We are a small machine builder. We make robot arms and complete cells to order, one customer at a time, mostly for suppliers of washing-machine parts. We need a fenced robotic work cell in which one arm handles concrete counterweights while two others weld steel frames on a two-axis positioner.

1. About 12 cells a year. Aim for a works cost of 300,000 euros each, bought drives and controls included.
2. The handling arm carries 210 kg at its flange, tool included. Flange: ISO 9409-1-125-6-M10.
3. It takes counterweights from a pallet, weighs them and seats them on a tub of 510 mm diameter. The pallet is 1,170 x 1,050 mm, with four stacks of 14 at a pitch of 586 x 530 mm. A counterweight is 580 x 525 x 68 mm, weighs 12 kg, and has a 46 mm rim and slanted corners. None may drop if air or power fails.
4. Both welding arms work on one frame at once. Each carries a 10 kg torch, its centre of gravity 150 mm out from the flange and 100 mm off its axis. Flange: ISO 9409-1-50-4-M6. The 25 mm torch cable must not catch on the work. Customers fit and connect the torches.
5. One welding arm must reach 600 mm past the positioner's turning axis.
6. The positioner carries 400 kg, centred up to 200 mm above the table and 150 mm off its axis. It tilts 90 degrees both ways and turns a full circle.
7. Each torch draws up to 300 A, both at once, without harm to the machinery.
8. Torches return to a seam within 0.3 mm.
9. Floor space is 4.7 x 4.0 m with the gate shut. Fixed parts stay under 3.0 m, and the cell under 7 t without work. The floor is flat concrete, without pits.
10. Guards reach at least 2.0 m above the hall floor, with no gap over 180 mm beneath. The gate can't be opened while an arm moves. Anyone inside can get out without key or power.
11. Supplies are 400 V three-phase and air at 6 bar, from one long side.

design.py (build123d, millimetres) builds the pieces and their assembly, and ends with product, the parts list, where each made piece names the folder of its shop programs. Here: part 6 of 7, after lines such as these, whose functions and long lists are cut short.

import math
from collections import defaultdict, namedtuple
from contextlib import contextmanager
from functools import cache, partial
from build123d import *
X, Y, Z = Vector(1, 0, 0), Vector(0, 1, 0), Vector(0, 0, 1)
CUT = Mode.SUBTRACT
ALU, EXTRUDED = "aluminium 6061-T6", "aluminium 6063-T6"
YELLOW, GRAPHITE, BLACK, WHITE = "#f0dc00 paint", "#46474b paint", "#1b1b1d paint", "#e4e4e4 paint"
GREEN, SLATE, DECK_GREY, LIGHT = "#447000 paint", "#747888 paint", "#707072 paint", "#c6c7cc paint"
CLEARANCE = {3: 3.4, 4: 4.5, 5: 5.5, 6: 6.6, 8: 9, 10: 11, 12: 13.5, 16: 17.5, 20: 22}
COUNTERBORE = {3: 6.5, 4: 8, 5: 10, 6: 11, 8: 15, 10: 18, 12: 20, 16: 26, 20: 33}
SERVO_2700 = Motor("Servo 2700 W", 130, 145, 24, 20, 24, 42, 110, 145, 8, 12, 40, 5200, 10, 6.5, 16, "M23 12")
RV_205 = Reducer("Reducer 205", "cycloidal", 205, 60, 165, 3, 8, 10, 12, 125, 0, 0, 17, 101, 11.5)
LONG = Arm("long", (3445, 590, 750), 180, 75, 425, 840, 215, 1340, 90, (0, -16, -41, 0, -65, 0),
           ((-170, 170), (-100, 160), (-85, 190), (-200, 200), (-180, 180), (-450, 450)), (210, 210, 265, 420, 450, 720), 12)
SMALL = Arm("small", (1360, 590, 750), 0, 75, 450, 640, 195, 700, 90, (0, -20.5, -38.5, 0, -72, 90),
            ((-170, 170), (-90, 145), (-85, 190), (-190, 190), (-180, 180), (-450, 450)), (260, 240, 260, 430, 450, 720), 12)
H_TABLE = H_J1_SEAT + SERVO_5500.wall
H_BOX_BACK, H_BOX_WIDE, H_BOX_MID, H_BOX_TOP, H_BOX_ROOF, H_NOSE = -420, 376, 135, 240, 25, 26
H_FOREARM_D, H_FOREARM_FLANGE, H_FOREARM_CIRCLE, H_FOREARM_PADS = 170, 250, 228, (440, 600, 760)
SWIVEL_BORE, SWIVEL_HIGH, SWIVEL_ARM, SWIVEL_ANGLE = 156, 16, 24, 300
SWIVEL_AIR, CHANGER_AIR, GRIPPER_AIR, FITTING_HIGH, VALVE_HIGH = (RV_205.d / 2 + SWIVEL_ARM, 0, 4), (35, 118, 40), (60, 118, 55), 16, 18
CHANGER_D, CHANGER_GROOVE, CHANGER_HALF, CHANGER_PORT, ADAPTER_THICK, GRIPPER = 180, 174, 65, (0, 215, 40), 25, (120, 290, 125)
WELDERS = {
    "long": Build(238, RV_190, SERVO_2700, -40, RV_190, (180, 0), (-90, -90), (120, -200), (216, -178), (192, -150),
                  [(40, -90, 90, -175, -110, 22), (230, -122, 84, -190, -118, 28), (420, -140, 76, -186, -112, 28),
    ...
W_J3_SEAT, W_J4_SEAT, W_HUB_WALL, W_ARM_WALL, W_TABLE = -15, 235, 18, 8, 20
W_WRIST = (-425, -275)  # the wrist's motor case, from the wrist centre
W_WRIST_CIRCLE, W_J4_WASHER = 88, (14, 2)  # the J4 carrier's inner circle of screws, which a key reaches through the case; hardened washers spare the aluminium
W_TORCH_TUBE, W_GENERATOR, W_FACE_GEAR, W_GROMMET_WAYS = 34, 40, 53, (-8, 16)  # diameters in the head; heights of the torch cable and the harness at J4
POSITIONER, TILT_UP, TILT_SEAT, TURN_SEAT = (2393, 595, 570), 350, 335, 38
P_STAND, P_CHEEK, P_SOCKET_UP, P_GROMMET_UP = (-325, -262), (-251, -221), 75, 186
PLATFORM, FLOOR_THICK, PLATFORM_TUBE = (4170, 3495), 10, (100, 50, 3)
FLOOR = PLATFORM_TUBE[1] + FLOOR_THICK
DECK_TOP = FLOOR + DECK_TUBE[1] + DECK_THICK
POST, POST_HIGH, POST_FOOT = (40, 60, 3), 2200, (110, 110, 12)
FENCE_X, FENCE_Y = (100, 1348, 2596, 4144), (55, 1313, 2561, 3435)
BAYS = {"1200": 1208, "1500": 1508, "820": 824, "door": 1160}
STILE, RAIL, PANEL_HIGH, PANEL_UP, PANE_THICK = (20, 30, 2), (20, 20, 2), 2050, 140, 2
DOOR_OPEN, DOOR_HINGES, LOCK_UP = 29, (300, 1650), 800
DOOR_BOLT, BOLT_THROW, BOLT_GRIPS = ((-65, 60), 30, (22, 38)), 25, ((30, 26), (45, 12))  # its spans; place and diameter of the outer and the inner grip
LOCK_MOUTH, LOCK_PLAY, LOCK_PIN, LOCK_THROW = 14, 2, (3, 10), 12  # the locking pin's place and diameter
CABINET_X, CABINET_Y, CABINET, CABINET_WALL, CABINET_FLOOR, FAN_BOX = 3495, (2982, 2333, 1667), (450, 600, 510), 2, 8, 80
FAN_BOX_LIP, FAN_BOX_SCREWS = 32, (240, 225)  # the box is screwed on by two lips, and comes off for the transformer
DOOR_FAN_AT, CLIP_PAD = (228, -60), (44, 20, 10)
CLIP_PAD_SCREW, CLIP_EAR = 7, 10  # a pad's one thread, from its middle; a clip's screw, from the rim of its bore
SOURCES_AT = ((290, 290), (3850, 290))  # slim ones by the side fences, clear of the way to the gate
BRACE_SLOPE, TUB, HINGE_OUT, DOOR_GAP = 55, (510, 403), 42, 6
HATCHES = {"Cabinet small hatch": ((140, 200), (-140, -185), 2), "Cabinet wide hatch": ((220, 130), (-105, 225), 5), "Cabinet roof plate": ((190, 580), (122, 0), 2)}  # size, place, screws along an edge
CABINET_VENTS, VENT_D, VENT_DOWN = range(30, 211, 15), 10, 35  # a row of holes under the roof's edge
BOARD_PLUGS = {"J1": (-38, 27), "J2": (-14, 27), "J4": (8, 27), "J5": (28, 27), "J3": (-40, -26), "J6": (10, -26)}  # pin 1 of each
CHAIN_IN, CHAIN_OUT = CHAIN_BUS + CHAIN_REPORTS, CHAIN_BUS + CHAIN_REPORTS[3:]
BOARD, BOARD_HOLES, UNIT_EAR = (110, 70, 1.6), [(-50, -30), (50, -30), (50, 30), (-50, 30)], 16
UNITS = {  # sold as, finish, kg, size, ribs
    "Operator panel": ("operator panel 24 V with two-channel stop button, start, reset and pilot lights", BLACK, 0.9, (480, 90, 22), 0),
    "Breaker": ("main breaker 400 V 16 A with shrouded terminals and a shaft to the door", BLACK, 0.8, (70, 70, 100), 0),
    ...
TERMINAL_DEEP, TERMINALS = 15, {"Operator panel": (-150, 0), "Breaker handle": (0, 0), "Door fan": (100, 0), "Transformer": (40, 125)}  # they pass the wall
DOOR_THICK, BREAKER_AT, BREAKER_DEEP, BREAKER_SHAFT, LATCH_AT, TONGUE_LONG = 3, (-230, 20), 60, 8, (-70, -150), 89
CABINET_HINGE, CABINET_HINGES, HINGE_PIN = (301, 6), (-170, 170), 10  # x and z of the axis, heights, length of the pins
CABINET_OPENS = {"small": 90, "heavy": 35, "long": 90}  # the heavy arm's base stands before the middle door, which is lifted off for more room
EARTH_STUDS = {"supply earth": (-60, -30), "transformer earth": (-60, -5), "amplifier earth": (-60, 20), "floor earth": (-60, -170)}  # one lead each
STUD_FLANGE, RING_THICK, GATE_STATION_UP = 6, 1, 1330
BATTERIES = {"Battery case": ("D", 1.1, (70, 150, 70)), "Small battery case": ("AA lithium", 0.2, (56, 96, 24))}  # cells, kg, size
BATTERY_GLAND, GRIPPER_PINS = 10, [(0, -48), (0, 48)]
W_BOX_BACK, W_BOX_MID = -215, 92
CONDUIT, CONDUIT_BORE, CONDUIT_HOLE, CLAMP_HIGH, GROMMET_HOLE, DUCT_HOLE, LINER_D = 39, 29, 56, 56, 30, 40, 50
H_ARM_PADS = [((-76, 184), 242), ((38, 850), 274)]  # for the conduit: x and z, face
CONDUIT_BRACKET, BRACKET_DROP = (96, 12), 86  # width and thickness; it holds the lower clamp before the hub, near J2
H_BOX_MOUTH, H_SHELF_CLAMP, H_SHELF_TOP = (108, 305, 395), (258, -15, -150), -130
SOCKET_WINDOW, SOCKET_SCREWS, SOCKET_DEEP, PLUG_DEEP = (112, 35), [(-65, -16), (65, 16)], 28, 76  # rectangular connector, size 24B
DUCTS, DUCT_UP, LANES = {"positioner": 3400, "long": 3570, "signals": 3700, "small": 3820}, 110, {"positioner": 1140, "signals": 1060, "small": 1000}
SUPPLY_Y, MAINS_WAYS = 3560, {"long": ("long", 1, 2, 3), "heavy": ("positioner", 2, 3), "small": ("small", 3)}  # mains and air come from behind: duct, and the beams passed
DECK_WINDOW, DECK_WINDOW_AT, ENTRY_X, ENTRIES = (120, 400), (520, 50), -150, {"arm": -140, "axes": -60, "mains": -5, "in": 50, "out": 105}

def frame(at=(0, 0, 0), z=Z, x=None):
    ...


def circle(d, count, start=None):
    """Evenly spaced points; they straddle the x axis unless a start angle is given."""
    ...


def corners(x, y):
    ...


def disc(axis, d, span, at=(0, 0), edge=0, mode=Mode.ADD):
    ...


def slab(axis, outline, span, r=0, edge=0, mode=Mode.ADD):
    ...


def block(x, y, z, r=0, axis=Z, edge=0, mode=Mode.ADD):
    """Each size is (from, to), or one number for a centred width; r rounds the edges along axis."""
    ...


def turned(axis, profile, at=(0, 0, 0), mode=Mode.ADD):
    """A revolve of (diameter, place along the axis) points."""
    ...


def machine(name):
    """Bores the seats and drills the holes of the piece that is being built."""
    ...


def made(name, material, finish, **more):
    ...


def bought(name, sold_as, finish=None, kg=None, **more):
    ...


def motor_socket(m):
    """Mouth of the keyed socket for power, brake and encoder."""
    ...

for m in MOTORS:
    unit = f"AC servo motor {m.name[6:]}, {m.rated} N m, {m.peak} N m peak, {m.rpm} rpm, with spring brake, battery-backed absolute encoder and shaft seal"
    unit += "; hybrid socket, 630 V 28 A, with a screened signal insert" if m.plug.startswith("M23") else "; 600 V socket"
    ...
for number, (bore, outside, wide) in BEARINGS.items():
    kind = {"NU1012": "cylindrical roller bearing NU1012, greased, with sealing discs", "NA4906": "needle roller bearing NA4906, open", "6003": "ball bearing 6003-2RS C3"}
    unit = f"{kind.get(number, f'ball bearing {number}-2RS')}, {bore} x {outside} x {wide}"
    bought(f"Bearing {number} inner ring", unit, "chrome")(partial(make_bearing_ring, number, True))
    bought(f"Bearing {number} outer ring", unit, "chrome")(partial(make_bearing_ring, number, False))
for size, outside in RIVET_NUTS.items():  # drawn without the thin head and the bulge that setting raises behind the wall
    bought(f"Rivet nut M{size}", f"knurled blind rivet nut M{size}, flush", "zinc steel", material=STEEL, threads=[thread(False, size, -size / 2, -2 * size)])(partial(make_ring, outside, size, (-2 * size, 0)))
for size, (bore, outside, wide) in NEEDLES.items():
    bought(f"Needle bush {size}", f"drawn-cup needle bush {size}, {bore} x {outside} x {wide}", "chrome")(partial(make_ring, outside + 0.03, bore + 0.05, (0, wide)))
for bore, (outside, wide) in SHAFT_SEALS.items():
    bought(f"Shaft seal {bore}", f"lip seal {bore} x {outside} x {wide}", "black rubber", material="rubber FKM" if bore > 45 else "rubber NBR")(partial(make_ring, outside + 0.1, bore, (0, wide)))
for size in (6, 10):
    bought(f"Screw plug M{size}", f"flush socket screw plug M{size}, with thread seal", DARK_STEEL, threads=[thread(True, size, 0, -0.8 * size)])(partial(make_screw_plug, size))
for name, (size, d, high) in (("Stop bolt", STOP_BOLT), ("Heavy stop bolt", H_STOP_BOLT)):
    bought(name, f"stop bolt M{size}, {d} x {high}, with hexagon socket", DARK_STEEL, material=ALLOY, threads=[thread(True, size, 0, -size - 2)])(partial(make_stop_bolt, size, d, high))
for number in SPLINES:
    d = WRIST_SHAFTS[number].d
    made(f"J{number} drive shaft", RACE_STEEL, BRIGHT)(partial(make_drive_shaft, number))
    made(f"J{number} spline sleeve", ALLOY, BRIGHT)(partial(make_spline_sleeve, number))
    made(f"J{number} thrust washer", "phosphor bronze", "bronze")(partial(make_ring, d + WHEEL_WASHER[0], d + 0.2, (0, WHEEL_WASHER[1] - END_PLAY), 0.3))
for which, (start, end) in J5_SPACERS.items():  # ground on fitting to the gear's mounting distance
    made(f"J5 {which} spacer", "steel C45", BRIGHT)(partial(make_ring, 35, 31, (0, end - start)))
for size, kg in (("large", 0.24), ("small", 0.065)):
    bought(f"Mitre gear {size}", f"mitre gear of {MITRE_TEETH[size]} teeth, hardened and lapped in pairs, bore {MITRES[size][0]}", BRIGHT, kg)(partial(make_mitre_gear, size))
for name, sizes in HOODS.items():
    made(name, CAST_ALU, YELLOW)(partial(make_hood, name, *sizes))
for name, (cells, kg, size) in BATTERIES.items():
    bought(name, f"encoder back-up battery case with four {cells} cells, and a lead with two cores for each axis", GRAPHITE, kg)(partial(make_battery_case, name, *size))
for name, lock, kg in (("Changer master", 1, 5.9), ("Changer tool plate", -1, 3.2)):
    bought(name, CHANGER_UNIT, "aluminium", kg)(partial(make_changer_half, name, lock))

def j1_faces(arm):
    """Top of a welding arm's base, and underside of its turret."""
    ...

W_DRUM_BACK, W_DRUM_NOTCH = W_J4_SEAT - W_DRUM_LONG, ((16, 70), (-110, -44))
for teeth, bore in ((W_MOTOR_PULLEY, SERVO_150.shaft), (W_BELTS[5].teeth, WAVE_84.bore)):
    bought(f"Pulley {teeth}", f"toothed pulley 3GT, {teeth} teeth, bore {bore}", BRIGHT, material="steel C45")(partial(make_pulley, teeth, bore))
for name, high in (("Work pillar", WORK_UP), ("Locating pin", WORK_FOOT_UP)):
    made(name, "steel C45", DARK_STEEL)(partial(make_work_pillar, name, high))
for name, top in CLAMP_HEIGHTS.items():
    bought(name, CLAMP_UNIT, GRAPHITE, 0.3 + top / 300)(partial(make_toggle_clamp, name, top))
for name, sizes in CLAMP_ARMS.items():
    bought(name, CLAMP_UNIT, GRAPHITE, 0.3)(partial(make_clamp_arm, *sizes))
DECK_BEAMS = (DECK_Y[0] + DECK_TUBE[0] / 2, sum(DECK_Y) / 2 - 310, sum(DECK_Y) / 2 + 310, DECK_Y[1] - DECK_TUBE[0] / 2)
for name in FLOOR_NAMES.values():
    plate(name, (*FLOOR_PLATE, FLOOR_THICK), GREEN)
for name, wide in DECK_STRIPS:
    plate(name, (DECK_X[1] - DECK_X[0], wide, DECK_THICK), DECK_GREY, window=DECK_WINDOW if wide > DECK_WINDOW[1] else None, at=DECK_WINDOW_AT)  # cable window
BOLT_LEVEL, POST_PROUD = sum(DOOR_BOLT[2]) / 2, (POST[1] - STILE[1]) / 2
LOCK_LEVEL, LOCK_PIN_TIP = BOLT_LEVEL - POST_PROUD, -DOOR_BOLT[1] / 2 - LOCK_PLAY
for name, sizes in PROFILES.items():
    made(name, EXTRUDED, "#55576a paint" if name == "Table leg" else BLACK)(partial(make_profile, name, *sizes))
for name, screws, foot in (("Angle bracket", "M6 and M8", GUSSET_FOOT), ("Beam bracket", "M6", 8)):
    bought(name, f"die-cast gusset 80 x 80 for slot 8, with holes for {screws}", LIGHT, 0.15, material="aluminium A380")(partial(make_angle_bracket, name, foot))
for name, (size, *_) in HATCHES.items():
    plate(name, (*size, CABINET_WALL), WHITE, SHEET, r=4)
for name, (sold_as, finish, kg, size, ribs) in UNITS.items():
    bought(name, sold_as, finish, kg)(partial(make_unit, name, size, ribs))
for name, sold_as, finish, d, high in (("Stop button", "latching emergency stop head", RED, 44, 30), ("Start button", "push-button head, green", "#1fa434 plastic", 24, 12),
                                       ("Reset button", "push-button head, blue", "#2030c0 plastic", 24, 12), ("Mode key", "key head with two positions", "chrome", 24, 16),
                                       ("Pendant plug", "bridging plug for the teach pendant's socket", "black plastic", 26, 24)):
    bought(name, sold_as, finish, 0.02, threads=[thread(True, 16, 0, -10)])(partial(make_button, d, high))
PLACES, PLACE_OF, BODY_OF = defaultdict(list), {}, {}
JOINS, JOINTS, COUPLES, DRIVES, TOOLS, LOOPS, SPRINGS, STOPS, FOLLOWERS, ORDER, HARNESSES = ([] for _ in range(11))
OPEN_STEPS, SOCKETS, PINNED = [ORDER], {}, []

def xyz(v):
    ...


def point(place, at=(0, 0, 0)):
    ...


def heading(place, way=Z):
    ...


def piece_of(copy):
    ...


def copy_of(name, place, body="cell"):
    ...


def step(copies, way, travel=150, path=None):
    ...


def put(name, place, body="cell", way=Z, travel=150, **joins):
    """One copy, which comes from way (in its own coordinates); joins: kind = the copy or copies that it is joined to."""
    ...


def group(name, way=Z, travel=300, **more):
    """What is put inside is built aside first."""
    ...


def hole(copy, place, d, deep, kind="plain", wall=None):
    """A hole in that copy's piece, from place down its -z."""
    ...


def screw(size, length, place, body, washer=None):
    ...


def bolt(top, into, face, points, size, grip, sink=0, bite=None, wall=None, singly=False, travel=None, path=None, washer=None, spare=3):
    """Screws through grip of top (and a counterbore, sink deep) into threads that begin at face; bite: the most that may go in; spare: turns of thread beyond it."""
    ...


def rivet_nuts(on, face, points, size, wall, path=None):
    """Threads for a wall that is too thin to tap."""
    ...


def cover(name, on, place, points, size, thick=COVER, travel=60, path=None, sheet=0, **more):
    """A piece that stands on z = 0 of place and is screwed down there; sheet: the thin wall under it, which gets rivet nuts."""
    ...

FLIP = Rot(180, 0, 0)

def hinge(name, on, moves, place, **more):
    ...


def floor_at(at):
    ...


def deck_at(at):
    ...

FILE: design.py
def build_sources():
    for k, at in enumerate(SOURCES_AT, 1):
        place = Pos(*at, FLOOR)
        with group(f"welding source {k}", travel=700):
            case = put("Orange source case", place, rests=floor_at(place.position))
            cover("Orange source lid", case, place * Pos(0, 305, 560), [(0, -225), (0, 225)], 4, 6)
            for way in (X, -X):
                cover("Orange source side", case, place * frame((way.X * 112, 318, 220), way, Z.cross(way)), [(x, -166) for x in range(-255, 256, 85)], 4)


# ---------------------------------------------------------------- controllers
FROM_ABOVE = [[0, -330, 0], [0, 0, 2500]]  # along the cabinets' fronts, and over the fence


def ears(name):
    """Where a unit is screwed on."""
    return [(side * (UNITS[name][3][0] + UNIT_EAR) / 2, 0) for side in (-1, 1)]


def fit_unit(name, on, place, wall, path=None):
    if name in TERMINALS:
        hole(on, place * Pos(*TERMINALS[name]), DUCT_HOLE, wall)
    return cover(name, on, place, ears(name), 5, 4, travel=100, sheet=wall, path=path)


def fit_buttons(unit, *row):
    """Heads (name, place along x), screwed into a unit that has their contacts."""
    for name, x in row:
        hole(unit, PLACE_OF[put(name, PLACE_OF[unit] * Pos(x, 0, UNITS[piece_of(unit)][3][2]), BODY_OF[unit], travel=40)], 16, 11, "tapped")


def build_cabinet(arm, y):
    deep, wide, high = CABINET
    foot = Pos(CABINET_X + deep / 2, y, DECK_TOP)
    inside, roof = foot * Pos(0, 0, CABINET_FLOOR), foot * Pos(0, 0, high)
    front, back = foot * frame((-deep / 2, 0, high / 2), -X, -Y), foot * frame((deep / 2, 0, high / 2), X)
    with group(f"{arm} cabinet", travel=800):
        floor = put("Cabinet floor", foot)
        shell = put("Cabinet shell", roof * FLIP, way=-Z, weld=floor)
        pad = put("Clip pad", roof * Pos(-20, 68, -CABINET_WALL) * FLIP * Rot(0, 0, -90), travel=30, weld=shell)
        wall = put("Cabinet back", back, weld=shell)
        units = {"floor": floor, "pad": pad, "rim": put("Cabinet front frame", front, weld=shell)}
        for name, at in EARTH_STUDS.items():
            units[name] = put("Earth stud", inside * Pos(*at), travel=30, weld=floor)
        for up in CABINET_HINGES:
            put("Cabinet hinge pin", front * Pos(CABINET_HINGE[0], up, 4 + CABINET_HINGE[1]), travel=30, weld=units["rim"])
        # The welded case is painted while it is empty, with its studs capped.
        behind, points = back * Pos(0, 0, 4), corners(*FAN_BOX_SCREWS)
        units["Transformer"] = fit_unit("Transformer", wall, behind * Pos(0, -20), 4)
        box = put("Cabinet fan box", behind * Pos(0, 0, FAN_BOX) * FLIP, way=-Z)
        for at in points:  # head and driver pass the box's back
            hole(box, behind * Pos(*at, FAN_BOX), COUNTERBORE[5], CABINET_WALL)
        bolt(box, wall, behind, points, 5, CABINET_WALL, bite=8, wall=4, travel=FAN_BOX + 15)
        for name, at in (("Servo amplifier", (120, -90)), ("Processor unit", (120, 195))):
            place = inside * Pos(*at) * Rot(0, 0, 90)
            units[name] = copy_of(name, place)
            through_door = [[0, 0, 40], [-160, 0, 0], [0, -20 if at[1] > 0 else 20, 0], [-300, 0, 0]]
            step([units[name]], None, path=through_door)
            bolt(units[name], floor, place, ears(name), 5, 4, bite=6, wall=CABINET_FLOOR, path=through_door)
        place = inside * Pos(-70, 205) * Rot(0, 0, 90)
        step([copy_of("Board spacer", place * Pos(*at)) for at in BOARD_HOLES], None, path=through_door)
        units["board"] = copy_of("Stop board", place * Pos(0, 0, 10))
        step([units["board"]], None, path=through_door)
        for at in BOARD_HOLES:
            hole(floor, place * Pos(*at), 3, CABINET_FLOOR + 1.5, "tapped", CABINET_FLOOR)
        step([screw(3, 8, place * Pos(*at, 10 + BOARD[2]), "cell") for at in BOARD_HOLES], None, path=through_door)
        side = foot * frame((BREAKER_DEEP - deep / 2, wide / 2 - CABINET_WALL, high / 2 + BREAKER_AT[1]), -Y, Z)
        units["Breaker"] = fit_unit("Breaker", shell, side, CABINET_WALL, [[0, -130, 0], [-200, 0, 0]])
        for name, (size, at, count) in HATCHES.items():
            screws = [((size[0] - 20) * (k / (count - 1) - 0.5), edge * (size[1] / 2 - 10)) for k in range(count) for edge in (-1, 1)]
            cover(name, shell, roof * Pos(*at), screws, 4, CABINET_WALL, bite=8, wall=CABINET_WALL)  # they carry nothing, so the roof itself is tapped
        for x in CABINET_VENTS:
            hole(shell, roof * frame((x, -wide / 2, -VENT_DOWN), -Y), VENT_D, CABINET_WALL)
    bolt(floor, deck_at, foot, [(0, -235), (0, 235)], 8, CABINET_FLOOR, path=[[0, 0, 60], [-350, 0, 0]])
    if arm == "long":
        units["safety"] = cover("Safety controller", floor, inside * Pos(-175, 203) * Rot(0, 0, 90), ears("Safety controller"), 5, 4, path=[[0, 0, 110], [-110, 0, 0], *FROM_ABOVE], bite=6, wall=CABINET_FLOOR)
    return units


def earth_nut(stud):
    put("Earth nut", PLACE_OF[stud] * Pos(0, 0, STUD_FLANGE + RING_THICK), BODY_OF[stud], travel=20)


def close_cabinet(arm, units, control):
    """The door hangs on lift-off hinges. It carries only 24 V: the breaker stays in the cabinet, and its shaft meets the handle."""
    place, body, latch = PLACE_OF[units["rim"]] * Pos(0, 0, 4), f"{arm} cabinet door", f"{arm} cabinet latch"
    face = place * Pos(0, 0, DOOR_THICK)
    with group(body, path=[[0, 0, HINGE_PIN + 2], [-60, 0, 0], *FROM_ABOVE]):
        door = put("Cabinet door", place, body)
        for up in CABINET_HINGES:
            put("Cabinet hinge eye", place * Pos(CABINET_HINGE[0], up, CABINET_HINGE[1]), body, travel=30, weld=door)
        units["door earth"] = put("Earth stud", place * Pos(90, 110) * FLIP, body, travel=30, weld=door)
        pad = put("Clip pad", place * Pos(180, 20) * FLIP, body, travel=30, weld=door)
        earth_nut(units["door earth"])
        control.pad_clip("door", pad, DOOR_BUNDLE)
        for name, at, turn in (("Operator panel", (0, 190), 0), ("Door fan", DOOR_FAN_AT, 90)):
            units[name] = fit_unit(name, door, face * Pos(*at) * Rot(0, 0, turn), DOOR_THICK)
        units["Door latch"] = cover("Door latch", door, face * Pos(*LATCH_AT), ears("Door latch"), 4, 4, bite=6, wall=DOOR_THICK)  # the tongue passes over its screws' tips
        hole(door, face * Pos(*LATCH_AT), 20, DOOR_THICK)
        tongue = put("Latch tongue", face * Pos(*LATCH_AT), latch, -Z, 40)
        fit_buttons(units["Operator panel"], ("Stop button", 200), ("Start button", 130), ("Reset button", 80))
    fit_unit("Breaker handle", door, face * Pos(*BREAKER_AT) * Rot(0, 0, 90), DOOR_THICK, [[-60, 0, 0], *FROM_ABOVE])
    hinge(latch, body, latch, face * Pos(*LATCH_AT, 8), range=[0, 90], holds_by=[units["Door latch"], tongue])
    hinge(body, "cell", body, place * frame((CABINET_HINGE[0], CABINET_HINGES[0] + HINGE_PIN / 2, CABINET_HINGE[1]), Y), range=[0, CABINET_OPENS[arm]], after={latch: 90}, holds_by="hand")
    STOPS.append(dict(joint=body, at=0, between=[door, units["rim"]]))


# ---------------------------------------------------------------- fence
POST_ANCHORS = circle(86, 4, 0)


def weld_post(at):
    """A post on its foot; gives both."""
    foot = Pos(*at, FLOOR)
    plate = put("Post foot", foot)
    return plate, put("Fence post", foot * Rot(0, 0, 0 if at[1] in (FENCE_Y[0], FENCE_Y[-1]) else 90) * Pos(0, 0, POST_FOOT[2]), weld=plate)


def cap_post(post):
    put("Post cap", PLACE_OF[post] * Pos(0, 0, POST_HIGH - POST_FOOT[2] - 4), press=post)  # held by ribs that aren't drawn


def anchor_post(plate, points=POST_ANCHORS, path=None):
    foot = PLACE_OF[plate]
    bolt(plate, floor_at, foot, [(u, v) for u, v in points if foot.position.X + u < PLATFORM[0]], 8, POST_FOOT[2], bite=FLOOR_THICK - 1, path=path)


def weld_panel(bay, place, body="cell"):
    """A panel's frame from place along its x; gives its two stiles, and its rails."""
    wide = BAYS[bay]
    first = put("Panel stile", place * Pos(STILE[0] / 2, 0), body)
    rails = [put(f"Panel rail {bay}", place * frame((STILE[0], (STILE[1] - RAIL[1]) / 2, z), X), body, weld=first) for z in (RAIL[0] / 2, PANEL_HIGH / 2, PANEL_HIGH - RAIL[0] / 2)]
    second = put("Panel stile", place * Pos(wide - STILE[0] / 2, 0, PANEL_HIGH) * Rot(0, 180, 0), body, -X, weld=rails)
    return (first, second), rails


def glaze(bay, place, stiles, rails):
    put(f"Pane {bay}", place * frame((BAYS[bay] / 2, STILE[1] / 2, PANEL_HIGH / 2), Y), BODY_OF[rails[0]], glue=[*stiles, *rails])  # elastic glazing tape


def fit_lock(tube, place, wall, *parts):
    """One half of the guard lock, as its parts (name, body); the first is screwed to the tube."""
    points, unit = [(0, -80), (0, 80)], [copy_of(name, place, body) for name, body in parts]
    rivet_nuts(tube, place, points, 5, wall)
    step(unit, heading(place), 160)
    bolt(unit[0], None, place, points, 5, 5, bite=10)
    return unit


def build_fence():
    ring = [(x, FENCE_Y[0]) for x in FENCE_X[:-1]] + [(FENCE_X[-1], y) for y in FENCE_Y[:-1]] + [(x, FENCE_Y[-1]) for x in FENCE_X[:0:-1]] + [(FENCE_X[0], y) for y in FENCE_Y[:0:-1]]
    hinge_post, latch_post = (FENCE_X[0], FENCE_Y[2]), (FENCE_X[0], FENCE_Y[1])
    pivot = Pos(hinge_post[0] - HINGE_OUT, hinge_post[1] - POST[0] / 2, FLOOR + PANEL_UP - 40)
    posts = {}
    for at in ring[:ring.index(hinge_post)]:
        with group(f"post {len(posts) + 1}"):
            plate, posts[at] = weld_post(at)
            cap_post(posts[at])
        anchor_post(plate)
    swung = pivot * Rot(0, 0, -DOOR_OPEN)
    leaf = swung * frame((HINGE_OUT, -DOOR_GAP, 0), Z, -Y)
    with group("gate"):  # it is welded and painted as one, before its caps and pane go on
        hinge_foot, posts[hinge_post] = weld_post(hinge_post)
        lintel = put("Door lintel", frame((latch_post[0], latch_post[1] + POST[0] / 2, FLOOR + POST_HIGH - 25), Y), way=-X, weld=posts[hinge_post])
        with group("latch post", -Y):
            latch_foot, posts[latch_post] = weld_post(latch_post)
        JOINS.append([lintel, posts[latch_post], "weld"])
        jamb = Pos(latch_post[0], latch_post[1] + (POST[0] + STILE[1]) / 2, pivot.position.Z)
        put("Panel stile", jamb, way=Y, weld=posts[latch_post])  # it closes the slot beside the shut door against a hand
        with group("door", -X):
            stiles, rails = weld_panel("door", leaf, "door")
            for z in DOOR_HINGES:
                eye, pin = copy_of("Hinge eye leaf", swung * Pos(0, 0, z), "door"), copy_of("Hinge pin leaf", pivot * Pos(0, 0, z))
                step([eye, pin], heading(swung, -X))
                JOINS.extend([[eye, stiles[0], "weld"], [pin, posts[hinge_post], "weld"]])
        for at in (hinge_post, latch_post):
            cap_post(posts[at])
        glaze("door", leaf, stiles, rails)
        edge = leaf * frame((BAYS["door"] - STILE[0] / 2, -STILE[1] / 2, LOCK_UP), -Y, -X)
        handle, tongue = fit_lock(stiles[1], edge, STILE[2], ("Door handle", "door"), ("Door bolt", "door bolt"))
    for plate in (hinge_foot, latch_foot):
        anchor_post(plate, POST_ANCHORS[:1])
        anchor_post(plate, POST_ANCHORS[1:], path=[[0, 0, 25], [-300, 0, 0]])  # from outside, under door and jamb
    for a, b in zip(ring, ring[1:] + ring[:1]):
        if (a, b) == (hinge_post, latch_post):
            continue
        way = (Vector(b) - Vector(a)).normalized()
        start, end = [Vector(*at, FLOOR + PANEL_UP) + way * side * (POST[1] if way.Y and at[1] in (FENCE_Y[0], FENCE_Y[-1]) else POST[0]) / 2 for at, side in ((a, 1), (b, -1))]
        bay = next(name for name, wide in BAYS.items() if abs(wide - (end - start).length) < 1)
        faces, points = (frame(start, way, Z), frame(end, -way, Z)), [(120, 0), (PANEL_HIGH - 120, 0)]
        for post, face in zip((a, b), faces):
            rivet_nuts(posts[post], face, points, 6, POST[2])
        with group(f"panel {ring.index(a) + 1}", way.cross(Z), 200):
            stiles, rails = weld_panel(bay, frame(start, Z, way))
            glaze(bay, frame(start, Z, way), stiles, rails)
        for stile, face in zip(stiles, faces):
            for at in points:  # the head passes the near wall, and bears on the one that lies against the post
                hole(stile, face * Pos(*at, STILE[0]), COUNTERBORE[6], STILE[2])
            bolt(stile, None, face, points, 6, STILE[2], bite=12, travel=45)
    post, strike = posts[latch_post], frame((latch_post[0] - POST[1] / 2, latch_post[1] - 10, pivot.position.Z + LOCK_UP), -X)
    MOUNTS["door lock"] = post
    lock, pin = fit_lock(post, strike, POST[2], ("Door lock", "cell"), ("Lock pin", "guard lock"))
    release = strike * Pos(5, 45)
    hole(lock, PLACE_OF[put("Escape button", release * FLIP, travel=80)], 8, 10, "tapped")
    for wall in (release, release * Pos(0, 0, -POST[1]) * FLIP):
        hole(post, wall, CLEARANCE[8], POST[2])
    JOINTS.append(dict(name="door bolt", type="slide", on="door", moves="door bolt", at=xyz(point(edge, (0, 0, BOLT_LEVEL))), axis=xyz(heading(edge, -X)),
                       range=[0, BOLT_THROW], after={"door": -DOOR_OPEN}, holds_by="hand"))
    JOINTS.append(dict(name="guard lock", type="slide", on="cell", moves="guard lock", at=xyz(point(strike, (LOCK_PIN[0], LOCK_PIN_TIP - 10, LOCK_LEVEL))), axis=xyz(heading(strike, Y)),
                       range=[0, LOCK_THROW], after={"door": -DOOR_OPEN, "door bolt": BOLT_THROW}, holds_by=[lock, pin]))
    station = fit_unit("Gate station", posts[latch_post], frame((latch_post[0] - POST[1] / 2, latch_post[1], GATE_STATION_UP), -X, -Z), POST[2])
    fit_buttons(station, ("Stop button", -95), ("Reset button", -40), ("Start button", 0), ("Mode key", 40), ("Pendant plug", 85))
    STOPS.append(dict(joint="door", at=-DOOR_OPEN, between=[handle, posts[latch_post]]))
    hinge("door", "cell", "door", pivot * frame((0, 0, DOOR_HINGES[0] + 25), -Z), range=[-DOOR_OPEN, 90 - DOOR_OPEN], holds_by="hand")

# Rails of each cabinet: 400 V three-phase, 16 A: mains conduit, breaker, transformer and amplifier; 6 A from the transformer to the processor's supply.
#                        24 V, 2 A each: from the processor unit to the stop board and door fan, and in the long arm's cabinet to the safety controller.
# Earth comes to a stud on each cabinet's floor. Door, transformer and amplifier have a stud and nut each; deck, platform and fence are bonded by their welds and bare threads.
# The two welding power sources stand unconnected, and the welding arms carry no torches.
# Each motor has one plug: U, V, W and PE from its amplifier axis, 24 V from that axis's brake output, 5 V and a data pair for its encoder, and 6 V from the battery at the base.
# They run in the arm's connection cable to the socket at its base, and on in its own harness. The positioner is axes 7 and 8 of the long arm's amplifier.
# Each motor has one hybrid robot cable. Where a joint twists them, they lie greased in a slack sleeve, with no braid round them.
# The safety controller reads the guard lock, the gate station and each cabinet's stop button on two channels with their own test pulses.
# A stop takes MOVE away, so that the processor units brake; 0.8 s later RUN_A and RUN_B drop two force-guided relays on each stop board, and with them the safe torque off.
# It stays off until all six relays have reported open on CHECK and the reset outside the gate is pressed and let go; only start then moves the arms.
# The arms run only while LOCKED_A and LOCKED_B report the pin in the shot bolt. Its spring keeps it there, also without power. After a stop the safety controller feeds UNLOCK
# on both poles, but only once CHECK has shown the torque off and STILL_A and STILL_B, gathered over the safe fieldbus, all twenty axes at rest. The escape button frees it from inside.
# The relays pass on the processor unit's two ZONE outputs, so an arm that leaves its safe zone loses its torque too.
# With the key at T1 the gate must be locked too: the pendant, plugged in outside, moves the arms at a monitored 250 mm/s while its enabling switch is held.
# The valves and switches of gripper and changer take air and 24 V signals through the heavy arm's harness and the changer's swivel; the gripper's pressure switch halts the arm.
# Camera and scales hang on the two ends of the fieldbus that links the processor units, with 24 V and data in one cable each.
SERVO_CABLES = {12: (4, 9), 16: (1.5, 7), 18: (0.75, 6), 22: (0.34, 5), 24: (0.25, 4.8)}  # by the motor's wire gauge: mm2 of the power cores, and the diameter
BATTERY_D, BRAID = 5.8, 0.8
ARM_CABLES, AXES_CABLES, TOOL_LINES, CONTROL_D, MAINS_D = (18, 11), (12, 8), (6, 4.5), 6, 23
SERVO_SIGNALS = (("BRAKE", "red", 0.8), ("BRAKE_0V", "blue", 0.8), ("5V", "orange", 0.1), ("0V", "white", 0.1), ("BACKUP", "violet", 0.001), ("DATA+", "green", 0.02), ("DATA-", "yellow", 0.02))
DOOR_BUNDLE = 10
CLIP_SIZES, GROMMET_SIZES = (7, 9, 10, 13, 15, 18, 26), (6, 9, 11, 14, 18, 23, 27, 39)
COLOURS = ("white", "brown", "green", "yellow", "grey", "blue", "pink", "red", "black", "violet", "grey-pink", "red-blue", "white-green", "brown-green", "white-yellow")


def stocked(d, sizes):
    return min(size for size in sizes if size >= d)


def bundle(*diameters):
    return 1.2 * math.hypot(*diameters) if len(diameters) > 1 else diameters[0]


def bundle_of(joints, *more):
    return bundle(*more, *[SERVO_CABLES[SOCKETS[joint][2].awg][1] for joint in joints]) + BRAID


def make_grommet(d, wall, bore):
    with BuildPart() as part:
        turned(Z, [(bore + 4, -wall), (d, -wall), (d, 0), (d + 6, 0), (d + 5, 3), (bore + 2, 3), (bore, 1), (bore, -2)])
    return part.part


def make_cable_clip(bore):
    r = bore / 2 + 2
    with BuildPart() as part:
        disc(Y, 2 * r, (-6, 6), at=(0, r))
        block((0, r + 14), 12, (0, 2))
        disc(Y, bore, (-6, 6), at=(0, r), mode=CUT)
        disc(Z, CLEARANCE[5], (0, 2), at=(bore / 2 + CLIP_EAR, 0), mode=CUT)
    return part.part


@bought("Conduit clamp", f"two-part conduit clamp {CONDUIT}", "#f0dc00 plastic", material="PA6")
def make_conduit_clamp():
    with BuildPart() as part:
        slab(Y, [(-40, 0), (40, 0), (40, 38), (24, 38), (14, CLAMP_HIGH), (-14, CLAMP_HIGH), (-24, 38), (-40, 38)], (-14, 14), r=2)
        disc(Y, CONDUIT, (-14, 14), at=(0, CLAMP_HIGH / 2), mode=CUT)
        machine("Conduit clamp")
    return part.part


@made("Conduit bracket", ALU, YELLOW)
def make_conduit_bracket():
    wide, thick = CONDUIT_BRACKET
    with BuildPart() as part:
        block(wide, (-18, BRACKET_DROP + 20), (0, thick), r=8)
        block(36, (-30, BRACKET_DROP - 30), (0, thick), r=10, mode=CUT)
        machine("Conduit bracket")
    return part.part


@bought("Base socket", "bulkhead housing size 24B with power, signal and air modules", "aluminium", 0.35)
def make_base_socket():
    with BuildPart() as part:
        block(140, 43, (0, 5), r=4)
        block(116, 43, (0, SOCKET_DEEP), r=6)
        block(140, 14, (SOCKET_DEEP - 14, SOCKET_DEEP), r=4)
        block(104, 30, (-8, 0), r=6)
        machine("Base socket")
    return part.part


@bought("Cable plug", "hood size 24B, screw-locked, with power, signal and air modules", LIGHT, 0.5)
def make_cable_plug():
    with BuildPart() as part:
        slab(Y, [(-58, 0), (58, 0), (58, 45), (32, PLUG_DEEP - 12), (-32, PLUG_DEEP - 12), (-58, 45)], (-21.5, 21.5), r=4)
        block(140, 14, (0, 6), r=4)
        disc(Z, 40, (50, PLUG_DEEP), edge=3)
        machine("Cable plug")
    return part.part


class Harness:
    """Ends, holds, runs and cores of one harness."""

    def __init__(self, name):
        self.name, self.ports = name, {}
        self.entry = dict(name=name, ends={}, holds={}, runs=[], wires=[], cables=[])
        HARNESSES.append(self.entry)

    def end(self, name, place, **how):
        self.ports[name] = place
        self.entry["ends"][name] = how if "board" in how else dict(at=xyz(place.position), out=xyz(heading(place)), **how)

    def plug(self, name, on, by, place, **how):
        self.end(name, place, on=on, by=by, row=xyz(heading(place, X)), fitted_in_place=True, **how)
        self.ports[name] = place * Pos(0, 0, PLUG_OUT[by.split()[0]])

    def ring(self, name, stud, out):
        self.end(name, frame(point(PLACE_OF[stud], (0, 0, STUD_FLANGE)), out), on=stud, by="ring M5", row=xyz(heading(PLACE_OF[stud])))

    def air(self, name, fitting, place):
        self.end(name, place * Pos(0, 0, FITTING_HIGH), on=fitting, by="fitting")

    def battery(self, name, on, place, wall):
        ear = BATTERIES[name][2][1] / 2 + 6
        case = cover(name, on, place, [(0, -ear), (0, ear)], 5, 6)
        hole(on, place, 20, wall)
        self.end("battery", place * Pos(0, 0, -BATTERY_GLAND) * FLIP, on=case, by="lead", pitch=1.1)

    def hold(self, name, copy, place, kind="by"):
        self.ports[name] = place
        self.entry["holds"][name] = {**({kind: copy} if copy else {}), "at": xyz(place.position), "along": xyz(heading(place))}

    def clip(self, name, on, place, d, bite=8, travel=30, **how):
        """A clip on the face at place; the cable runs along its y."""
        bore = stocked(d, CLIP_SIZES)
        bought(f"Cable clip {bore}", f"cushioned P-clip {bore}", "zinc steel")(partial(make_cable_clip, bore))
        clip = cover(f"Cable clip {bore}", on, place, [(bore / 2 + CLIP_EAR, 0)], 5, 2, travel=travel, bite=bite, **how)
        self.hold(name, clip, place * frame((0, 0, bore / 2 + 2), Y))

    def pad_clip(self, name, pad, d, **how):
        """A clip on a welded pad; clips of every size use the same thread."""
        middle = CLIP_PAD_SCREW - CLIP_EAR - stocked(d, CLIP_SIZES) / 2
        self.clip(name, pad, PLACE_OF[pad] * Pos(middle, 0, CLIP_PAD[2]), d, wall=CLIP_PAD[2], **how)

    def grommet(self, name, on, place, wall, d, size=GROMMET_HOLE, cored=False):
        """A strain-relief grommet, pressed into a hole from place's +z."""
        bore = stocked(d, GROMMET_SIZES)
        piece = f"Grommet {size}x{wall} for {bore}"
        bought(piece, f"split strain-relief grommet for a hole of {size} and a cable of {bore}", "black rubber", material="rubber NBR")(partial(make_grommet, size, wall, bore))
        if not cored:
            hole(on, place, size, wall)
        self.hold(name, put(piece, place, BODY_OF[on], travel=30, press=on), place)

    def run(self, *way, cover="braid"):
        """From port to port. Between two: how far it goes straight on from the first, the corners that it rounds, and the same for the second."""
        stops = [k for k, item in enumerate(way) if isinstance(item, str)]
        via = [way[0]]
        for a, b in zip(stops, stops[1:]):
            first, last = self.ports[way[a]], self.ports[way[b]]
            line = [first.position, point(first, (0, 0, way[a + 1])), *way[a + 2:b - 1], point(last, (0, 0, way[b - 1])), last.position]
            knots = [line[0], *[(p + q) / 2 for p, q in zip(line[1:-2], line[2:-1])], line[-1]]
            bends = [Edge.make_bezier(p, corner, q) for p, corner, q in zip(knots, line[1:], knots[1:])]
            via += [round(sum(bend.length for bend in bends)), *[[round(c, 1) for c in bend @ t] for bend in bends for t in (0.5, 1)][:-1], way[b]]
        self.entry["runs"].append(dict(via=via, cover=cover) if cover else via)

    def cable(self, kind, d, start, end, **more):
        self.entry["cables"].append({"kind": kind, "d": d, "from": start, "to": end, **more})

    def wire(self, size, start, end):
        """An earth wire, from (end, pin) to (end, pin)."""
        self.entry["wires"].append(["PE", f"{start[0]}.{start[1]}", f"{end[0]}.{end[1]}", f"{size} green-yellow", 0])

    def lead(self, mm2, d, amps, start, end, **nets):
        """A cable between pins that follow each other, from (end, first pin) to (end, first pin); nets: name = colour."""
        ways = [[net, str(start[1] + k), str(end[1] + k), colour, amps] for k, (net, colour) in enumerate(nets.items())]
        self.cable(f"{len(nets)}x{mm2} control cable", d, start[0], end[0], cores=ways)

    def board(self, name, board, ref):
        self.end(name, PLACE_OF[board] * Pos(*BOARD_PLUGS[ref], 12), board=board, ref=ref, fitted_in_place=True)

    def motors(self, socket, joints):
        """The base socket, a plug at each joint's motor, one hybrid cable for power, brake and encoder between them, and the battery's lead to the socket."""
        self.end("base", PLACE_OF[socket] * Pos(0, 0, -8) * FLIP, on=socket, drawn=socket, by="heavy-duty 72", amps=16, mm2=4, fitted_in_place=True)
        backup = []
        for k, joint in enumerate(joints):
            (stator, place, m), axis, pin = SOCKETS[joint], joint.split()[-1], 11 * k + 1
            rating, (mm2, d) = dict(amps=28, mm2=4) if m.plug.startswith("M23") else {}, SERVO_CABLES[m.awg]
            self.plug(axis, stator, m.plug, place * frame(motor_socket(m), X, Y), keyed="its lead reaches this motor only", **rating)
            power = [("U", "brown", m.amps), ("V", "black", m.amps), ("W", "grey", m.amps), ("PE", "green-yellow", 0)]
            signals = [(net, f"{colour} 0.14 mm2", amps) for net, colour, amps in SERVO_SIGNALS]
            ways = [[f"{axis}_{net}", str(pin + n), str(n + 1), colour, amps] for n, (net, colour, amps) in enumerate(power + signals)]
            self.cable(f"11x{mm2} hybrid PTFE robot cable with a twisted data pair", d, "base", axis, cores=ways)
            backup += [[net, str(2 * k + n), at, colour.split()[0], 0.001] for n, (net, at, _, colour, _) in enumerate(ways[7:9], 1)]
        self.cable(f"{len(backup)}x0.14 control cable", BATTERY_D, "battery", "base", cores=backup)

    def lay(self):
        """It goes in right after the last step so far."""
        self.entry["after"] = OPEN_STEPS[-1][-1]["put"][0]


PLUG_OUT = {"M23": 64, "M17": 52, "M12": 40, "Micro-Fit": 8, "JST": 5, "pluggable": 10, "heavy-duty": 60, "RJ45": 25, "Mega-Fit": 12}  # from the socket's mouth
BASE_SOCKETS = {}


def base_socket(name, on, place, wall):
    BASE_SOCKETS[name] = cover("Base socket", on, place, SOCKET_SCREWS, 4, 5, bite=7, wall=wall)
    return BASE_SOCKETS[name]


def air_fitting(on, place, name="Air fitting"):
    hole(on, place, 5, 6, "tapped")
    return put(name, place, BODY_OF[on], travel=20)


def wire_heavy(frames, copies):
    (foot, table, upper, fore, flange), (base, turret, arm, elbow) = frames, copies
    on_table, on_arm, on_fore = (partial(lambda place, *at: point(place, at), place) for place in (table, upper, fore))
    joints, face = [f"heavy J{k}" for k in range(1, 7)], foot * frame((H_BOX_BACK, 0, H_BOX_MID), -X)
    plate = cover("Heavy connector plate", base, face, corners(H_BOX_WIDE / 2 - 15, 80), 6, 5)
    h = Harness("Heavy arm")
    h.motors(base_socket("heavy", plate, face * Pos(0, 0, 5), 5), joints)
    h.battery("Battery case", base, foot * frame((-375, H_BOX_WIDE / 2, 137), Y), 30)
    h.run("base", 55, 70, "battery", cover=None)
    h.clip("low", turret, table * Pos(-75, 90, H_TABLE) * Rot(0, 0, 35), bundle_of(joints[:2]))
    h.clip("table", turret, table * Pos(20, 135, H_TABLE), bundle_of(joints[2:], *TOOL_LINES))
    h.grommet("box", turret, table * frame(H_BOX_MOUTH, X), 14, CONDUIT, CONDUIT_HOLE, cored=True)
    pads = [upper * frame((x, y, z), Y) for (x, z), y in H_ARM_PADS]
    bracket = cover("Conduit bracket", arm, pads[0], [(-32, 0), (32, 0)], 6, CONDUIT_BRACKET[1], washer=W_J4_WASHER)
    for name, on, place in (("shoulder", bracket, pads[0] * Pos(0, BRACKET_DROP, CONDUIT_BRACKET[1])), ("arm", arm, pads[1]), ("elbow", elbow, fore * Pos(*H_SHELF_CLAMP) * FLIP)):
        wall = CONDUIT_BRACKET[1] if on == bracket else None
        h.hold(name, cover("Conduit clamp", on, place, [(-32, 0), (32, 0)], 6, 38, bite=12, wall=wall), place * frame((0, 0, CLAMP_HIGH / 2), -Y))
    h.run("base", 70, on_table(-270, -40, 100), on_table(-90, -130, 50), on_table(50, -60, 60), on_table(-12, -12, 240), on_table(-20, 10, 335), -40, "low", cover="sleeve")
    h.run("low", 55, on_table(-165, 110, 365), on_table(-150, 0, 492), on_table(-175, -90, 482), 40, "J1")
    h.run("low", 45, on_table(-110, 100, 420), on_table(-40, -40, 440), on_table(20, -40, 680), on_table(50, -130, 672), 70, "J2")
    h.run("base", 70, on_table(-270, 30, 95), on_table(-80, 100, 50), on_table(50, 40, 60), on_table(18, 5, 240), on_table(12, 15, 345), -50, "table", cover="sleeve")
    h.run("table", 70, on_table(28, 300, 385), -45, "box")
    h.run("box", 110, on_table(330, 375, 470), -110, "shoulder", 150, on_arm(-5, 240, 335), on_arm(10, 160, 420), on_arm(22, 175, 565), on_arm(30, 245, 670), -100, "arm",
          130, on_arm(125, 395, 1200), on_fore(262, 325, -140), 170, "elbow", cover=f"grey conduit {CONDUIT_BORE}")
    h.run("elbow", -55, 45, "J3")
    h.run("elbow", -90, on_fore(180, -190, -110), on_fore(70, -190, 120), on_fore(30, -60, 250), 55, "J4")
    h.run("elbow", -120, on_fore(170, -240, -80), on_fore(70, -270, 40), 60, "J5")
    h.run("elbow", -110, on_fore(150, -215, -150), 70, "J6")

    for name, x in (("root", 420), ("forearm", 860)):  # air and signals go on along the forearm's far rib, and in a loop under the wrist
        h.clip(name, "Heavy forearm-1", fore * frame((x, -H_FOREARM_D / 2 - 3, -15), -Y, Z), bundle(*TOOL_LINES) + BRAID)
    swivel = flange * Rot(0, 0, SWIVEL_ANGLE)
    h.plug("tool", "Changer swivel-1", "M17 8", swivel * frame((RV_205.d / 2 + SWIVEL_ARM, 0, -31), X))
    h.air("tool air", "Air fitting-1", swivel * frame(SWIVEL_AIR, X))
    h.run("elbow", -70, on_fore(330, -130, -20), 50, "root", -100, 100, "forearm")
    for end, x in (("tool", 1400), ("tool air", 1440)):
        h.run("forearm", -90, on_fore(x - 420, -420, -380), on_fore(x, -520, -380), 130, end, cover=None)
    h.cable("PU hose 6x4", TOOL_LINES[0], "base", "tool air")
    h.cable("ready-made robot signal cable", TOOL_LINES[1], "base", "tool", amps=0.5)
    h.lay()


def wire_gripper(plate, case):
    h, place = Harness("Gripper"), PLACE_OF[case]
    h.end("tool", PLACE_OF[plate] * frame(CHANGER_PORT, Y), on=plate, drawn=plate, by="M23 12")
    h.plug("valve", case, "M17 8", place * frame((0, GRIPPER[1] / 2, 55), Y))
    h.run("tool", 50, 68, "valve", cover=None)
    h.cable("ready-made robot signal cable", TOOL_LINES[1], "tool", "valve", amps=0.5)
    h.lay()
    h = Harness("Gripper air")
    inlet = place * frame(GRIPPER_AIR, X)
    valve = air_fitting(case, inlet, "Non-return valve")  # it keeps the cylinder's air in when a hose tears
    for name, on, mouth in (("tool", plate, PLACE_OF[plate] * frame(CHANGER_AIR, X)), ("valve", valve, inlet * Pos(0, 0, VALVE_HIGH))):
        h.air(name, air_fitting(on, mouth) if on == plate else put("Air fitting", mouth, BODY_OF[on], travel=20), mouth)
    h.run("tool", 90, 47, "valve", cover=None)
    h.cable("PU hose 6x4", TOOL_LINES[0], "tool", "valve")
    h.lay()


def wire_welder(arm, frames, copies):
    (foot, table, upper, fore, wrist), (base, turret, elbow, body) = frames, copies
    on_table, on_arm, on_fore, on_wrist = (partial(lambda place, *at: point(place, at), place) for place in (table, upper, fore, wrist))
    build, top = WELDERS[arm.name], j1_faces(arm)[1] + W_TABLE
    joints, face = [f"{arm.name} J{k}" for k in range(1, 7)], foot * frame((W_BOX_BACK, 0, W_BOX_MID), -X)
    plate = cover("Connector plate", base, face, corners(86, 55), 5, 5)
    h = Harness(f"{arm.name.title()} arm")
    h.motors(base_socket(arm.name, plate, face * Pos(0, 0, 5), 5), joints)
    rear = 1 if arm is SMALL else -1
    h.battery("Small battery case", base, foot * frame((W_BOX_BACK + 32, rear * 100, W_BOX_MID), Y * rear), 26)
    h.run("base", 28, 40, "battery", cover=None)
    h.clip("table", turret, table * Pos(0, 84, top) * Rot(0, 0, 180), bundle_of(joints if arm is LONG else joints[1:]), travel=20)
    # The harness passes J2 and J3 along their axes, and runs inside the upper arm. A grommet grips it at each of the two; they are closed with the joints in mid-range.
    shoulder, side = build.j2_seat + build.motor.wall, W_J3_SEAT + build.motor.wall
    h.grommet("shoulder", turret, table * frame((arm.out, shoulder, arm.up), Y), 12, bundle_of(joints[2:]), cored=True)
    h.grommet("elbow", elbow, fore * frame((0, side, -arm.rise), Y), 12, bundle_of(joints[2:]), cored=True)
    h.clip("drum", elbow, fore * frame((build.clip[0], side, build.clip[1]), Y, -Z), bundle_of(joints[3:]))
    mouth = wrist * frame((W_WRIST[0] + 12, 0, 0), X)
    h.hold("wrist", put("Wrist grommet", mouth, BODY_OF[body], travel=12, press=body), mouth * Pos(0, W_GROMMET_WAYS[1]))

    # The long arm's harness winds round J1 in the base, and the small arm's round J4 in the drum: that gives each the length for its twist.
    if arm is LONG:
        in_base, in_drum = [(-70, 55, 45), (50, 55, 35), (30, -5, 100)], [(-14, 28, -75), (-34, 4, 8), (30, 2, W_GROMMET_WAYS[1])]
    else:
        in_base, in_drum = [(6, 10, 88)], [(-12, 34, -80), (-22, -25, -70), (-25, -85, -15), (-25, -55, 65), (-25, 5, 55), (-10, 2, W_GROMMET_WAYS[1])]
    h.run("base", 60, *[on_table(*at) for at in in_base], on_table(2, 0, top - 70), on_table(0, 0, top + 11), 30, "table", cover="sleeve")
    if arm is LONG:
        h.run("table", -95, 50, "J1")
        h.run("table", -70, on_table(-130, 165, 300), 65, "J2")
        h.run("table", -105, on_table(55, 190, arm.up), 120, "shoulder", cover="sleeve")
        h.run("elbow", 85, on_fore(130, 95, -205), on_fore(195, 108, -190), 60, "J3")
        h.run("elbow", 48, on_fore(50, 50, -213), 36, "drum", cover="sleeve")
    else:
        h.run("base", 35, 35, "J1")
        h.run("table", -50, on_table(-160, 130, 380), 50, "J2")
        h.run("table", -52, on_table(88, 130, top + 18), on_table(80, 110, arm.up), 50, "shoulder", cover="sleeve")
        h.run("elbow", 100, on_fore(50, 120, -150), on_fore(135, 112, -85), 48, "J3")
        h.run("elbow", 50, on_fore(42, 50, -152), 36, "drum", cover="sleeve")
    beam = [on_arm((x0 + x1) / 2, (y0 + y1) / 2, at) for at, x0, x1, y0, y1, _ in build.rows[1:-1]]
    low, high = build.low_hub[1] + 28, build.top_hub[1] + 26
    h.run("shoulder", -50, on_arm(0, low, 0), on_arm(-12, low, 100), *beam, on_arm(-12, high, arm.upper - 100), on_arm(0, high, arm.upper), -40, "elbow", cover="sleeve")
    h.run("drum", -40, 45, "J4")
    h.run("drum", -32, *[on_fore(W_DRUM_BACK + x, y, z) for x, y, z in in_drum], -25, "wrist", cover="sleeve")
    h.run("wrist", 50, 24, "J5")
    h.run("wrist", 20, 22, "J6")
    h.lay()


def wire_positioner(foot, head, stand):
    on_foot, centre = (lambda *at: point(foot, at)), foot * Pos(0, 0, TILT_UP)
    h = Harness("Positioner")
    h.motors(base_socket("positioner", head, foot * frame((0, TILT_SEAT + SERVO_2700.wall, P_SOCKET_UP), Y), None), ["tilt", "turn"])
    h.battery("Small battery case", head, foot * frame((101, TILT_SEAT + SERVO_2700.wall, P_SOCKET_UP + 10), Y), 30)
    h.run("base", 50, 58, "battery", cover=None)
    h.grommet("rear", head, foot * frame((0, TILT_SEAT + SERVO_2700.wall, P_GROMMET_UP), Y), 12, bundle_of(["tilt"]), cored=True)
    h.clip("floor", head, foot * Pos(0, 0, 28), bundle_of(["turn"]), path=[[0, 0, 60], [300, 0, 0]])
    h.clip("stand", stand, foot * frame((0, P_STAND[1] - 24, 150), -Y), bundle_of(["turn"]))
    h.grommet("trunnion", "Trunnion-1", centre * frame((0, P_CHEEK[1], 0), Y), 12, bundle_of(["tilt"]), cored=True)
    h.run("base", 70, -75, "rear", 70, 25, "tilt")
    h.run("base", 60, on_foot(0, 130, 45), 60, "floor", -70, on_foot(0, -220, 50), on_foot(0, -312, 62), -45, "stand", 60, on_foot(0, -320, 290), on_foot(0, -318, TILT_UP), -30, "trunnion",
          50, on_foot(-15, -135, 320), on_foot(-95, -50, 280), 40, "turn")
    h.lay()


def in_cabinet(units, *at):
    return point(PLACE_OF[units["floor"]], at)


def front_port(units, y, z):
    """A socket on the front of the amplifier or the processor unit."""
    return PLACE_OF[units["floor"]] * frame((45, y, z), -X)


def terminal(units, name):
    return PLACE_OF[units[name]] * Pos(*TERMINALS[name], -TERMINAL_DEEP) * FLIP


def entry(h, name, units, which, d):
    h.grommet(name, units["floor"], PLACE_OF[units["floor"]] * Pos(ENTRY_X, ENTRIES[which], CABINET_FLOOR), CABINET_FLOOR, d, DUCT_HOLE)


def floor_clips(h, lane, d, *places):
    """Clips along a lane on the floor; gives the way through them."""
    way = []
    for k, x in enumerate(places):
        h.clip(f"floor{k}", floor_at, Pos(x, LANES[lane], FLOOR) * Rot(0, 0, -90), d)
        way += [-100, f"floor{k}", 100]
    return way


def duct(name, *beams):
    """Points before and behind the liners that lead through these deck beams."""
    return [Vector(DUCTS[name], DECK_BEAMS[beam] + y, DUCT_UP - 5) for beam in beams for y in (-110, 110)]


def connection(name, units, which, sizes, travel=30):
    """The power and encoder cables from an amplifier to a base socket. They come with their contacts crimped on, and the hoods go on after threading; their cores aren't listed"""
    h, socket = Harness(f"{name.title()} connection"), BASE_SOCKETS[name]
    entry(h, "entry", units, which, bundle(*sizes))
    plug = put("Cable plug", PLACE_OF[socket] * Pos(0, 0, SOCKET_DEEP), travel=travel)
    bolt(plug, socket, PLACE_OF[plug], [(-64, 0), (64, 0)], 4, 6, bite=8, travel=travel, singly=True)
    h.end("base", PLACE_OF[plug] * Pos(0, 0, PLUG_DEEP), on=socket, drawn=plug, by="heavy-duty 72", amps=16, mm2=4, fitted_in_place=True)
    h.plug("amplifier", units["Servo amplifier"], "heavy-duty 72", front_port(units, ENTRIES[which], 170), amps=16, mm2=4, keyed="coding pins")
    h.cable("ready-made motor and brake cable", sizes[0], "amplifier", "base")
    h.cable("ready-made encoder and signal cable", sizes[1], "amplifier", "base")
    h.run("amplifier", 125, 60, "entry", cover=None)
    return h

def wire_cabinet(arm, units):
    here, board = partial(in_cabinet, units), units["board"]
    mains, control, earth = (Harness(f"{arm.title()} {name}") for name in ("cabinet mains", "cabinet control", "amplifier earth"))
    entry(mains, "entry", units, "mains", MAINS_D)
    mains.pad_clip("roof", units["pad"], 13, path=[[0, 0, -60], [-300, 0, 0], *FROM_ABOVE])
    control.clip("floor", units["floor"], PLACE_OF[units["floor"]] * Pos(-60, 90, CABINET_FLOOR), 10, wall=CABINET_FLOOR, path=[[0, 0, 60], [-260, 0, 0], *FROM_ABOVE])
    control.clip("hinge", units["floor"], PLACE_OF[units["floor"]] * Pos(-120, -235, CABINET_FLOOR) * Rot(0, 0, 90), DOOR_BUNDLE, wall=CABINET_FLOOR, path=[[0, 0, 60], [-200, 0, 0], *FROM_ABOVE])
    for harness in (mains, control, earth):
        harness.lay()
    for name, harness, out in zip(EARTH_STUDS, (mains, mains, earth, control), (-X, -X, X, -Y)):
        harness.ring(name, units[name], out)
        earth_nut(units[name])
    close_cabinet(arm, units, control)

    mains.end("feed", frame((DUCTS[MAINS_WAYS[arm][0]], SUPPLY_Y, FLOOR + 15), -Y), by="open")
    mains.plug("breaker", units["Breaker"], "Mega-Fit 2x3", PLACE_OF[units["Breaker"]] * Pos(0, 0, UNITS["Breaker"][3][2]))
    mains.plug("transformer", units["Transformer"], "Mega-Fit 2x6", terminal(units, "Transformer"))
    mains.plug("amplifier", units["Servo amplifier"], "Mega-Fit 2x2", front_port(units, 30, 240))
    mains.plug("processor", units["Processor unit"], "pluggable 5.08 3", front_port(units, 160, 240))
    mains.hold("fork", None, PLACE_OF[units["floor"]] * Pos(ENTRY_X, ENTRIES["mains"], 110))
    mains.run("feed", 100, *duct(*MAINS_WAYS[arm])[::-1], -190, "entry", cover="grey conduit 17")
    mains.run("entry", 35, -35, "fork", 120, 70, "breaker", cover="sleeve")
    mains.run("fork", 330, -120, "roof", 70, 110, "transformer", 240, 60, "amplifier", cover="sleeve")
    mains.run("transformer", 230, 60, "processor", cover="sleeve")
    colours = ("brown", "black", "grey")
    for letter, start, end in (("L", ("feed", 1), ("breaker", 1)), ("T", ("breaker", 4), ("transformer", 1)), ("S", ("transformer", 4), ("amplifier", 1))):
        mains.lead(2.5, 8.4, 11, start, end, **{f"{letter}{k + 1}": colour for k, colour in enumerate(colours)})
    mains.cable("3x1.5 control cable", 7, "transformer", "processor", cores=[["AUX1", "7", "1", "brown", 1.5], ["AUX2", "8", "2", "black", 1.5], ["PE", "11", "3", "green-yellow", 0]])
    for stud, end in (("supply earth", ("feed", 4)), ("transformer earth", ("transformer", 9))):
        mains.run("fork", 30, here(-115, EARTH_STUDS[stud][1], 140), 55, stud, cover=None)
        mains.wire("AWG12 600 V", (stud, 1), end)
    earth.end("amplifier", front_port(units, 0, 35), on=units["Servo amplifier"], by="ferrule")
    earth.run("amplifier earth", 45, 40, "amplifier", cover=None)
    earth.wire("AWG12 600 V", ("amplifier earth", 1), ("amplifier", 1))

    control.ring("door earth", units["door earth"], -Z)
    control.plug("processor", units["Processor unit"], "Micro-Fit 2x5", front_port(units, 160, 80))
    control.plug("amplifier", units["Servo amplifier"], "Micro-Fit 2x2", front_port(units, 30, 80))
    control.plug("panel", units["Operator panel"], "Micro-Fit 2x4", terminal(units, "Operator panel"))
    control.plug("fan", units["Door fan"], "Micro-Fit 2x1", terminal(units, "Door fan"))
    for ref in ("J1", "J2", "J4", "J5"):
        control.board(ref, board, ref)
        control.run(ref, 44, here(-70, 138, 62), 36, "floor", cover=None)
    control.run("floor", -45, 50, "amplifier", cover="sleeve")
    control.run("floor", -45, here(-10, 60, 70), 45, "processor", cover="sleeve")
    control.run("floor", -40, here(-10, 30, 20), here(-10, -150, 20), -90, "hinge", cover="sleeve")
    control.run("floor earth", 65, -35, "hinge", cover=None)
    control.run("hinge", 75, here(-190, -240, 130), here(-110, -215, 150), 120, "door", cover="sleeve")
    control.run("door", -120, here(-160, 20, 440), 60, "panel", cover="sleeve")
    control.run("door", -70, 60, "fan", cover=None)
    control.run("door", -35, here(-190, -130, 300), 70, "door earth", cover=None)
    control.wire("AWG14 silicone", ("floor earth", 1), ("door earth", 1))
    signal = partial(control.lead, 0.25)
    signal(4.6, 0.6, ("processor", 1), ("J1", 1), VIN="red", GND="blue", MOVE="violet", ZONE_A="orange", ZONE_B="black")
    signal(4.2, 0.1, ("J2", 1), ("panel", 1), TEST_A="white", STOP1_A="brown", TEST_B="green", STOP1_B="yellow")
    signal(3.9, 0.1, ("processor", 6), ("panel", 5), KEYS="red", START="grey", RESET="pink")
    signal(3.9, 0.1, ("J4", 1), ("amplifier", 1), STO_A="white", STO_B="green", GND="blue")
    signal(3.7, 0.5, ("J5", 1), ("fan", 1), V24="red", GND="blue")

    bus = Harness(f"{arm.title()} servo bus")
    bus.entry["after"] = control.entry["after"]
    bus.plug("processor", units["Processor unit"], "RJ45", front_port(units, 150, 160))
    bus.plug("amplifier", units["Servo amplifier"], "RJ45", front_port(units, 50, 160))
    bus.run("processor", 50, 50, "amplifier", cover=None)
    bus.cable("Cat6", CONTROL_D, "processor", "amplifier")


def signal_entry(h, arm, units, side, cables):
    """So many cables on their way into or out of a cabinet, the fieldbus among them."""
    entry(h, arm, units, side, bundle(*[CONTROL_D] * cables))
    h.plug(f"{arm} bus", units["Processor unit"], "RJ45", front_port(units, 225, 170 if side == "in" else 130), keyed="labels")
    h.run(arm, 150 if side == "in" else 110, 90, f"{arm} bus", cover=None)


def cores(nets, first=1, amps=0.1):
    return [[net, str(k + 1), str(k + first), colour, amps] for k, (net, colour) in enumerate(zip(nets, COLOURS))]


def safety_port(units, x, y):
    return PLACE_OF[units["safety"]] * Pos(x, y, UNITS["Safety controller"][3][2])


def wire_safety(units):
    h = Harness("Safety controller")
    h.plug("controller", units["safety"], "pluggable 3.81 15", safety_port(units, 17, -12))
    h.board("chain", units["board"], "J3")
    h.run("controller", 40, 110, "chain", cover=None)
    h.lead(0.14, 6.6, 0.1, ("controller", 1), ("chain", 1), **dict(zip(CHAIN_IN, COLOURS)))
    h.lay()
    h = Harness("Safety controller supply")
    h.plug("controller", units["safety"], "pluggable 3.81 7", safety_port(units, -33, -12))
    h.plug("processor", units["Processor unit"], "Micro-Fit 2x4", front_port(units, 185, 200))
    h.run("controller", 90, 90, "processor", cover=None)
    h.lead(0.25, 5.2, 0.4, ("controller", 1), ("processor", 1), V24="red", GND="blue", CYCLE_START="grey", TEACH_A="white", TEACH_B="green", STILL_A="brown", STILL_B="yellow")
    h.lay()
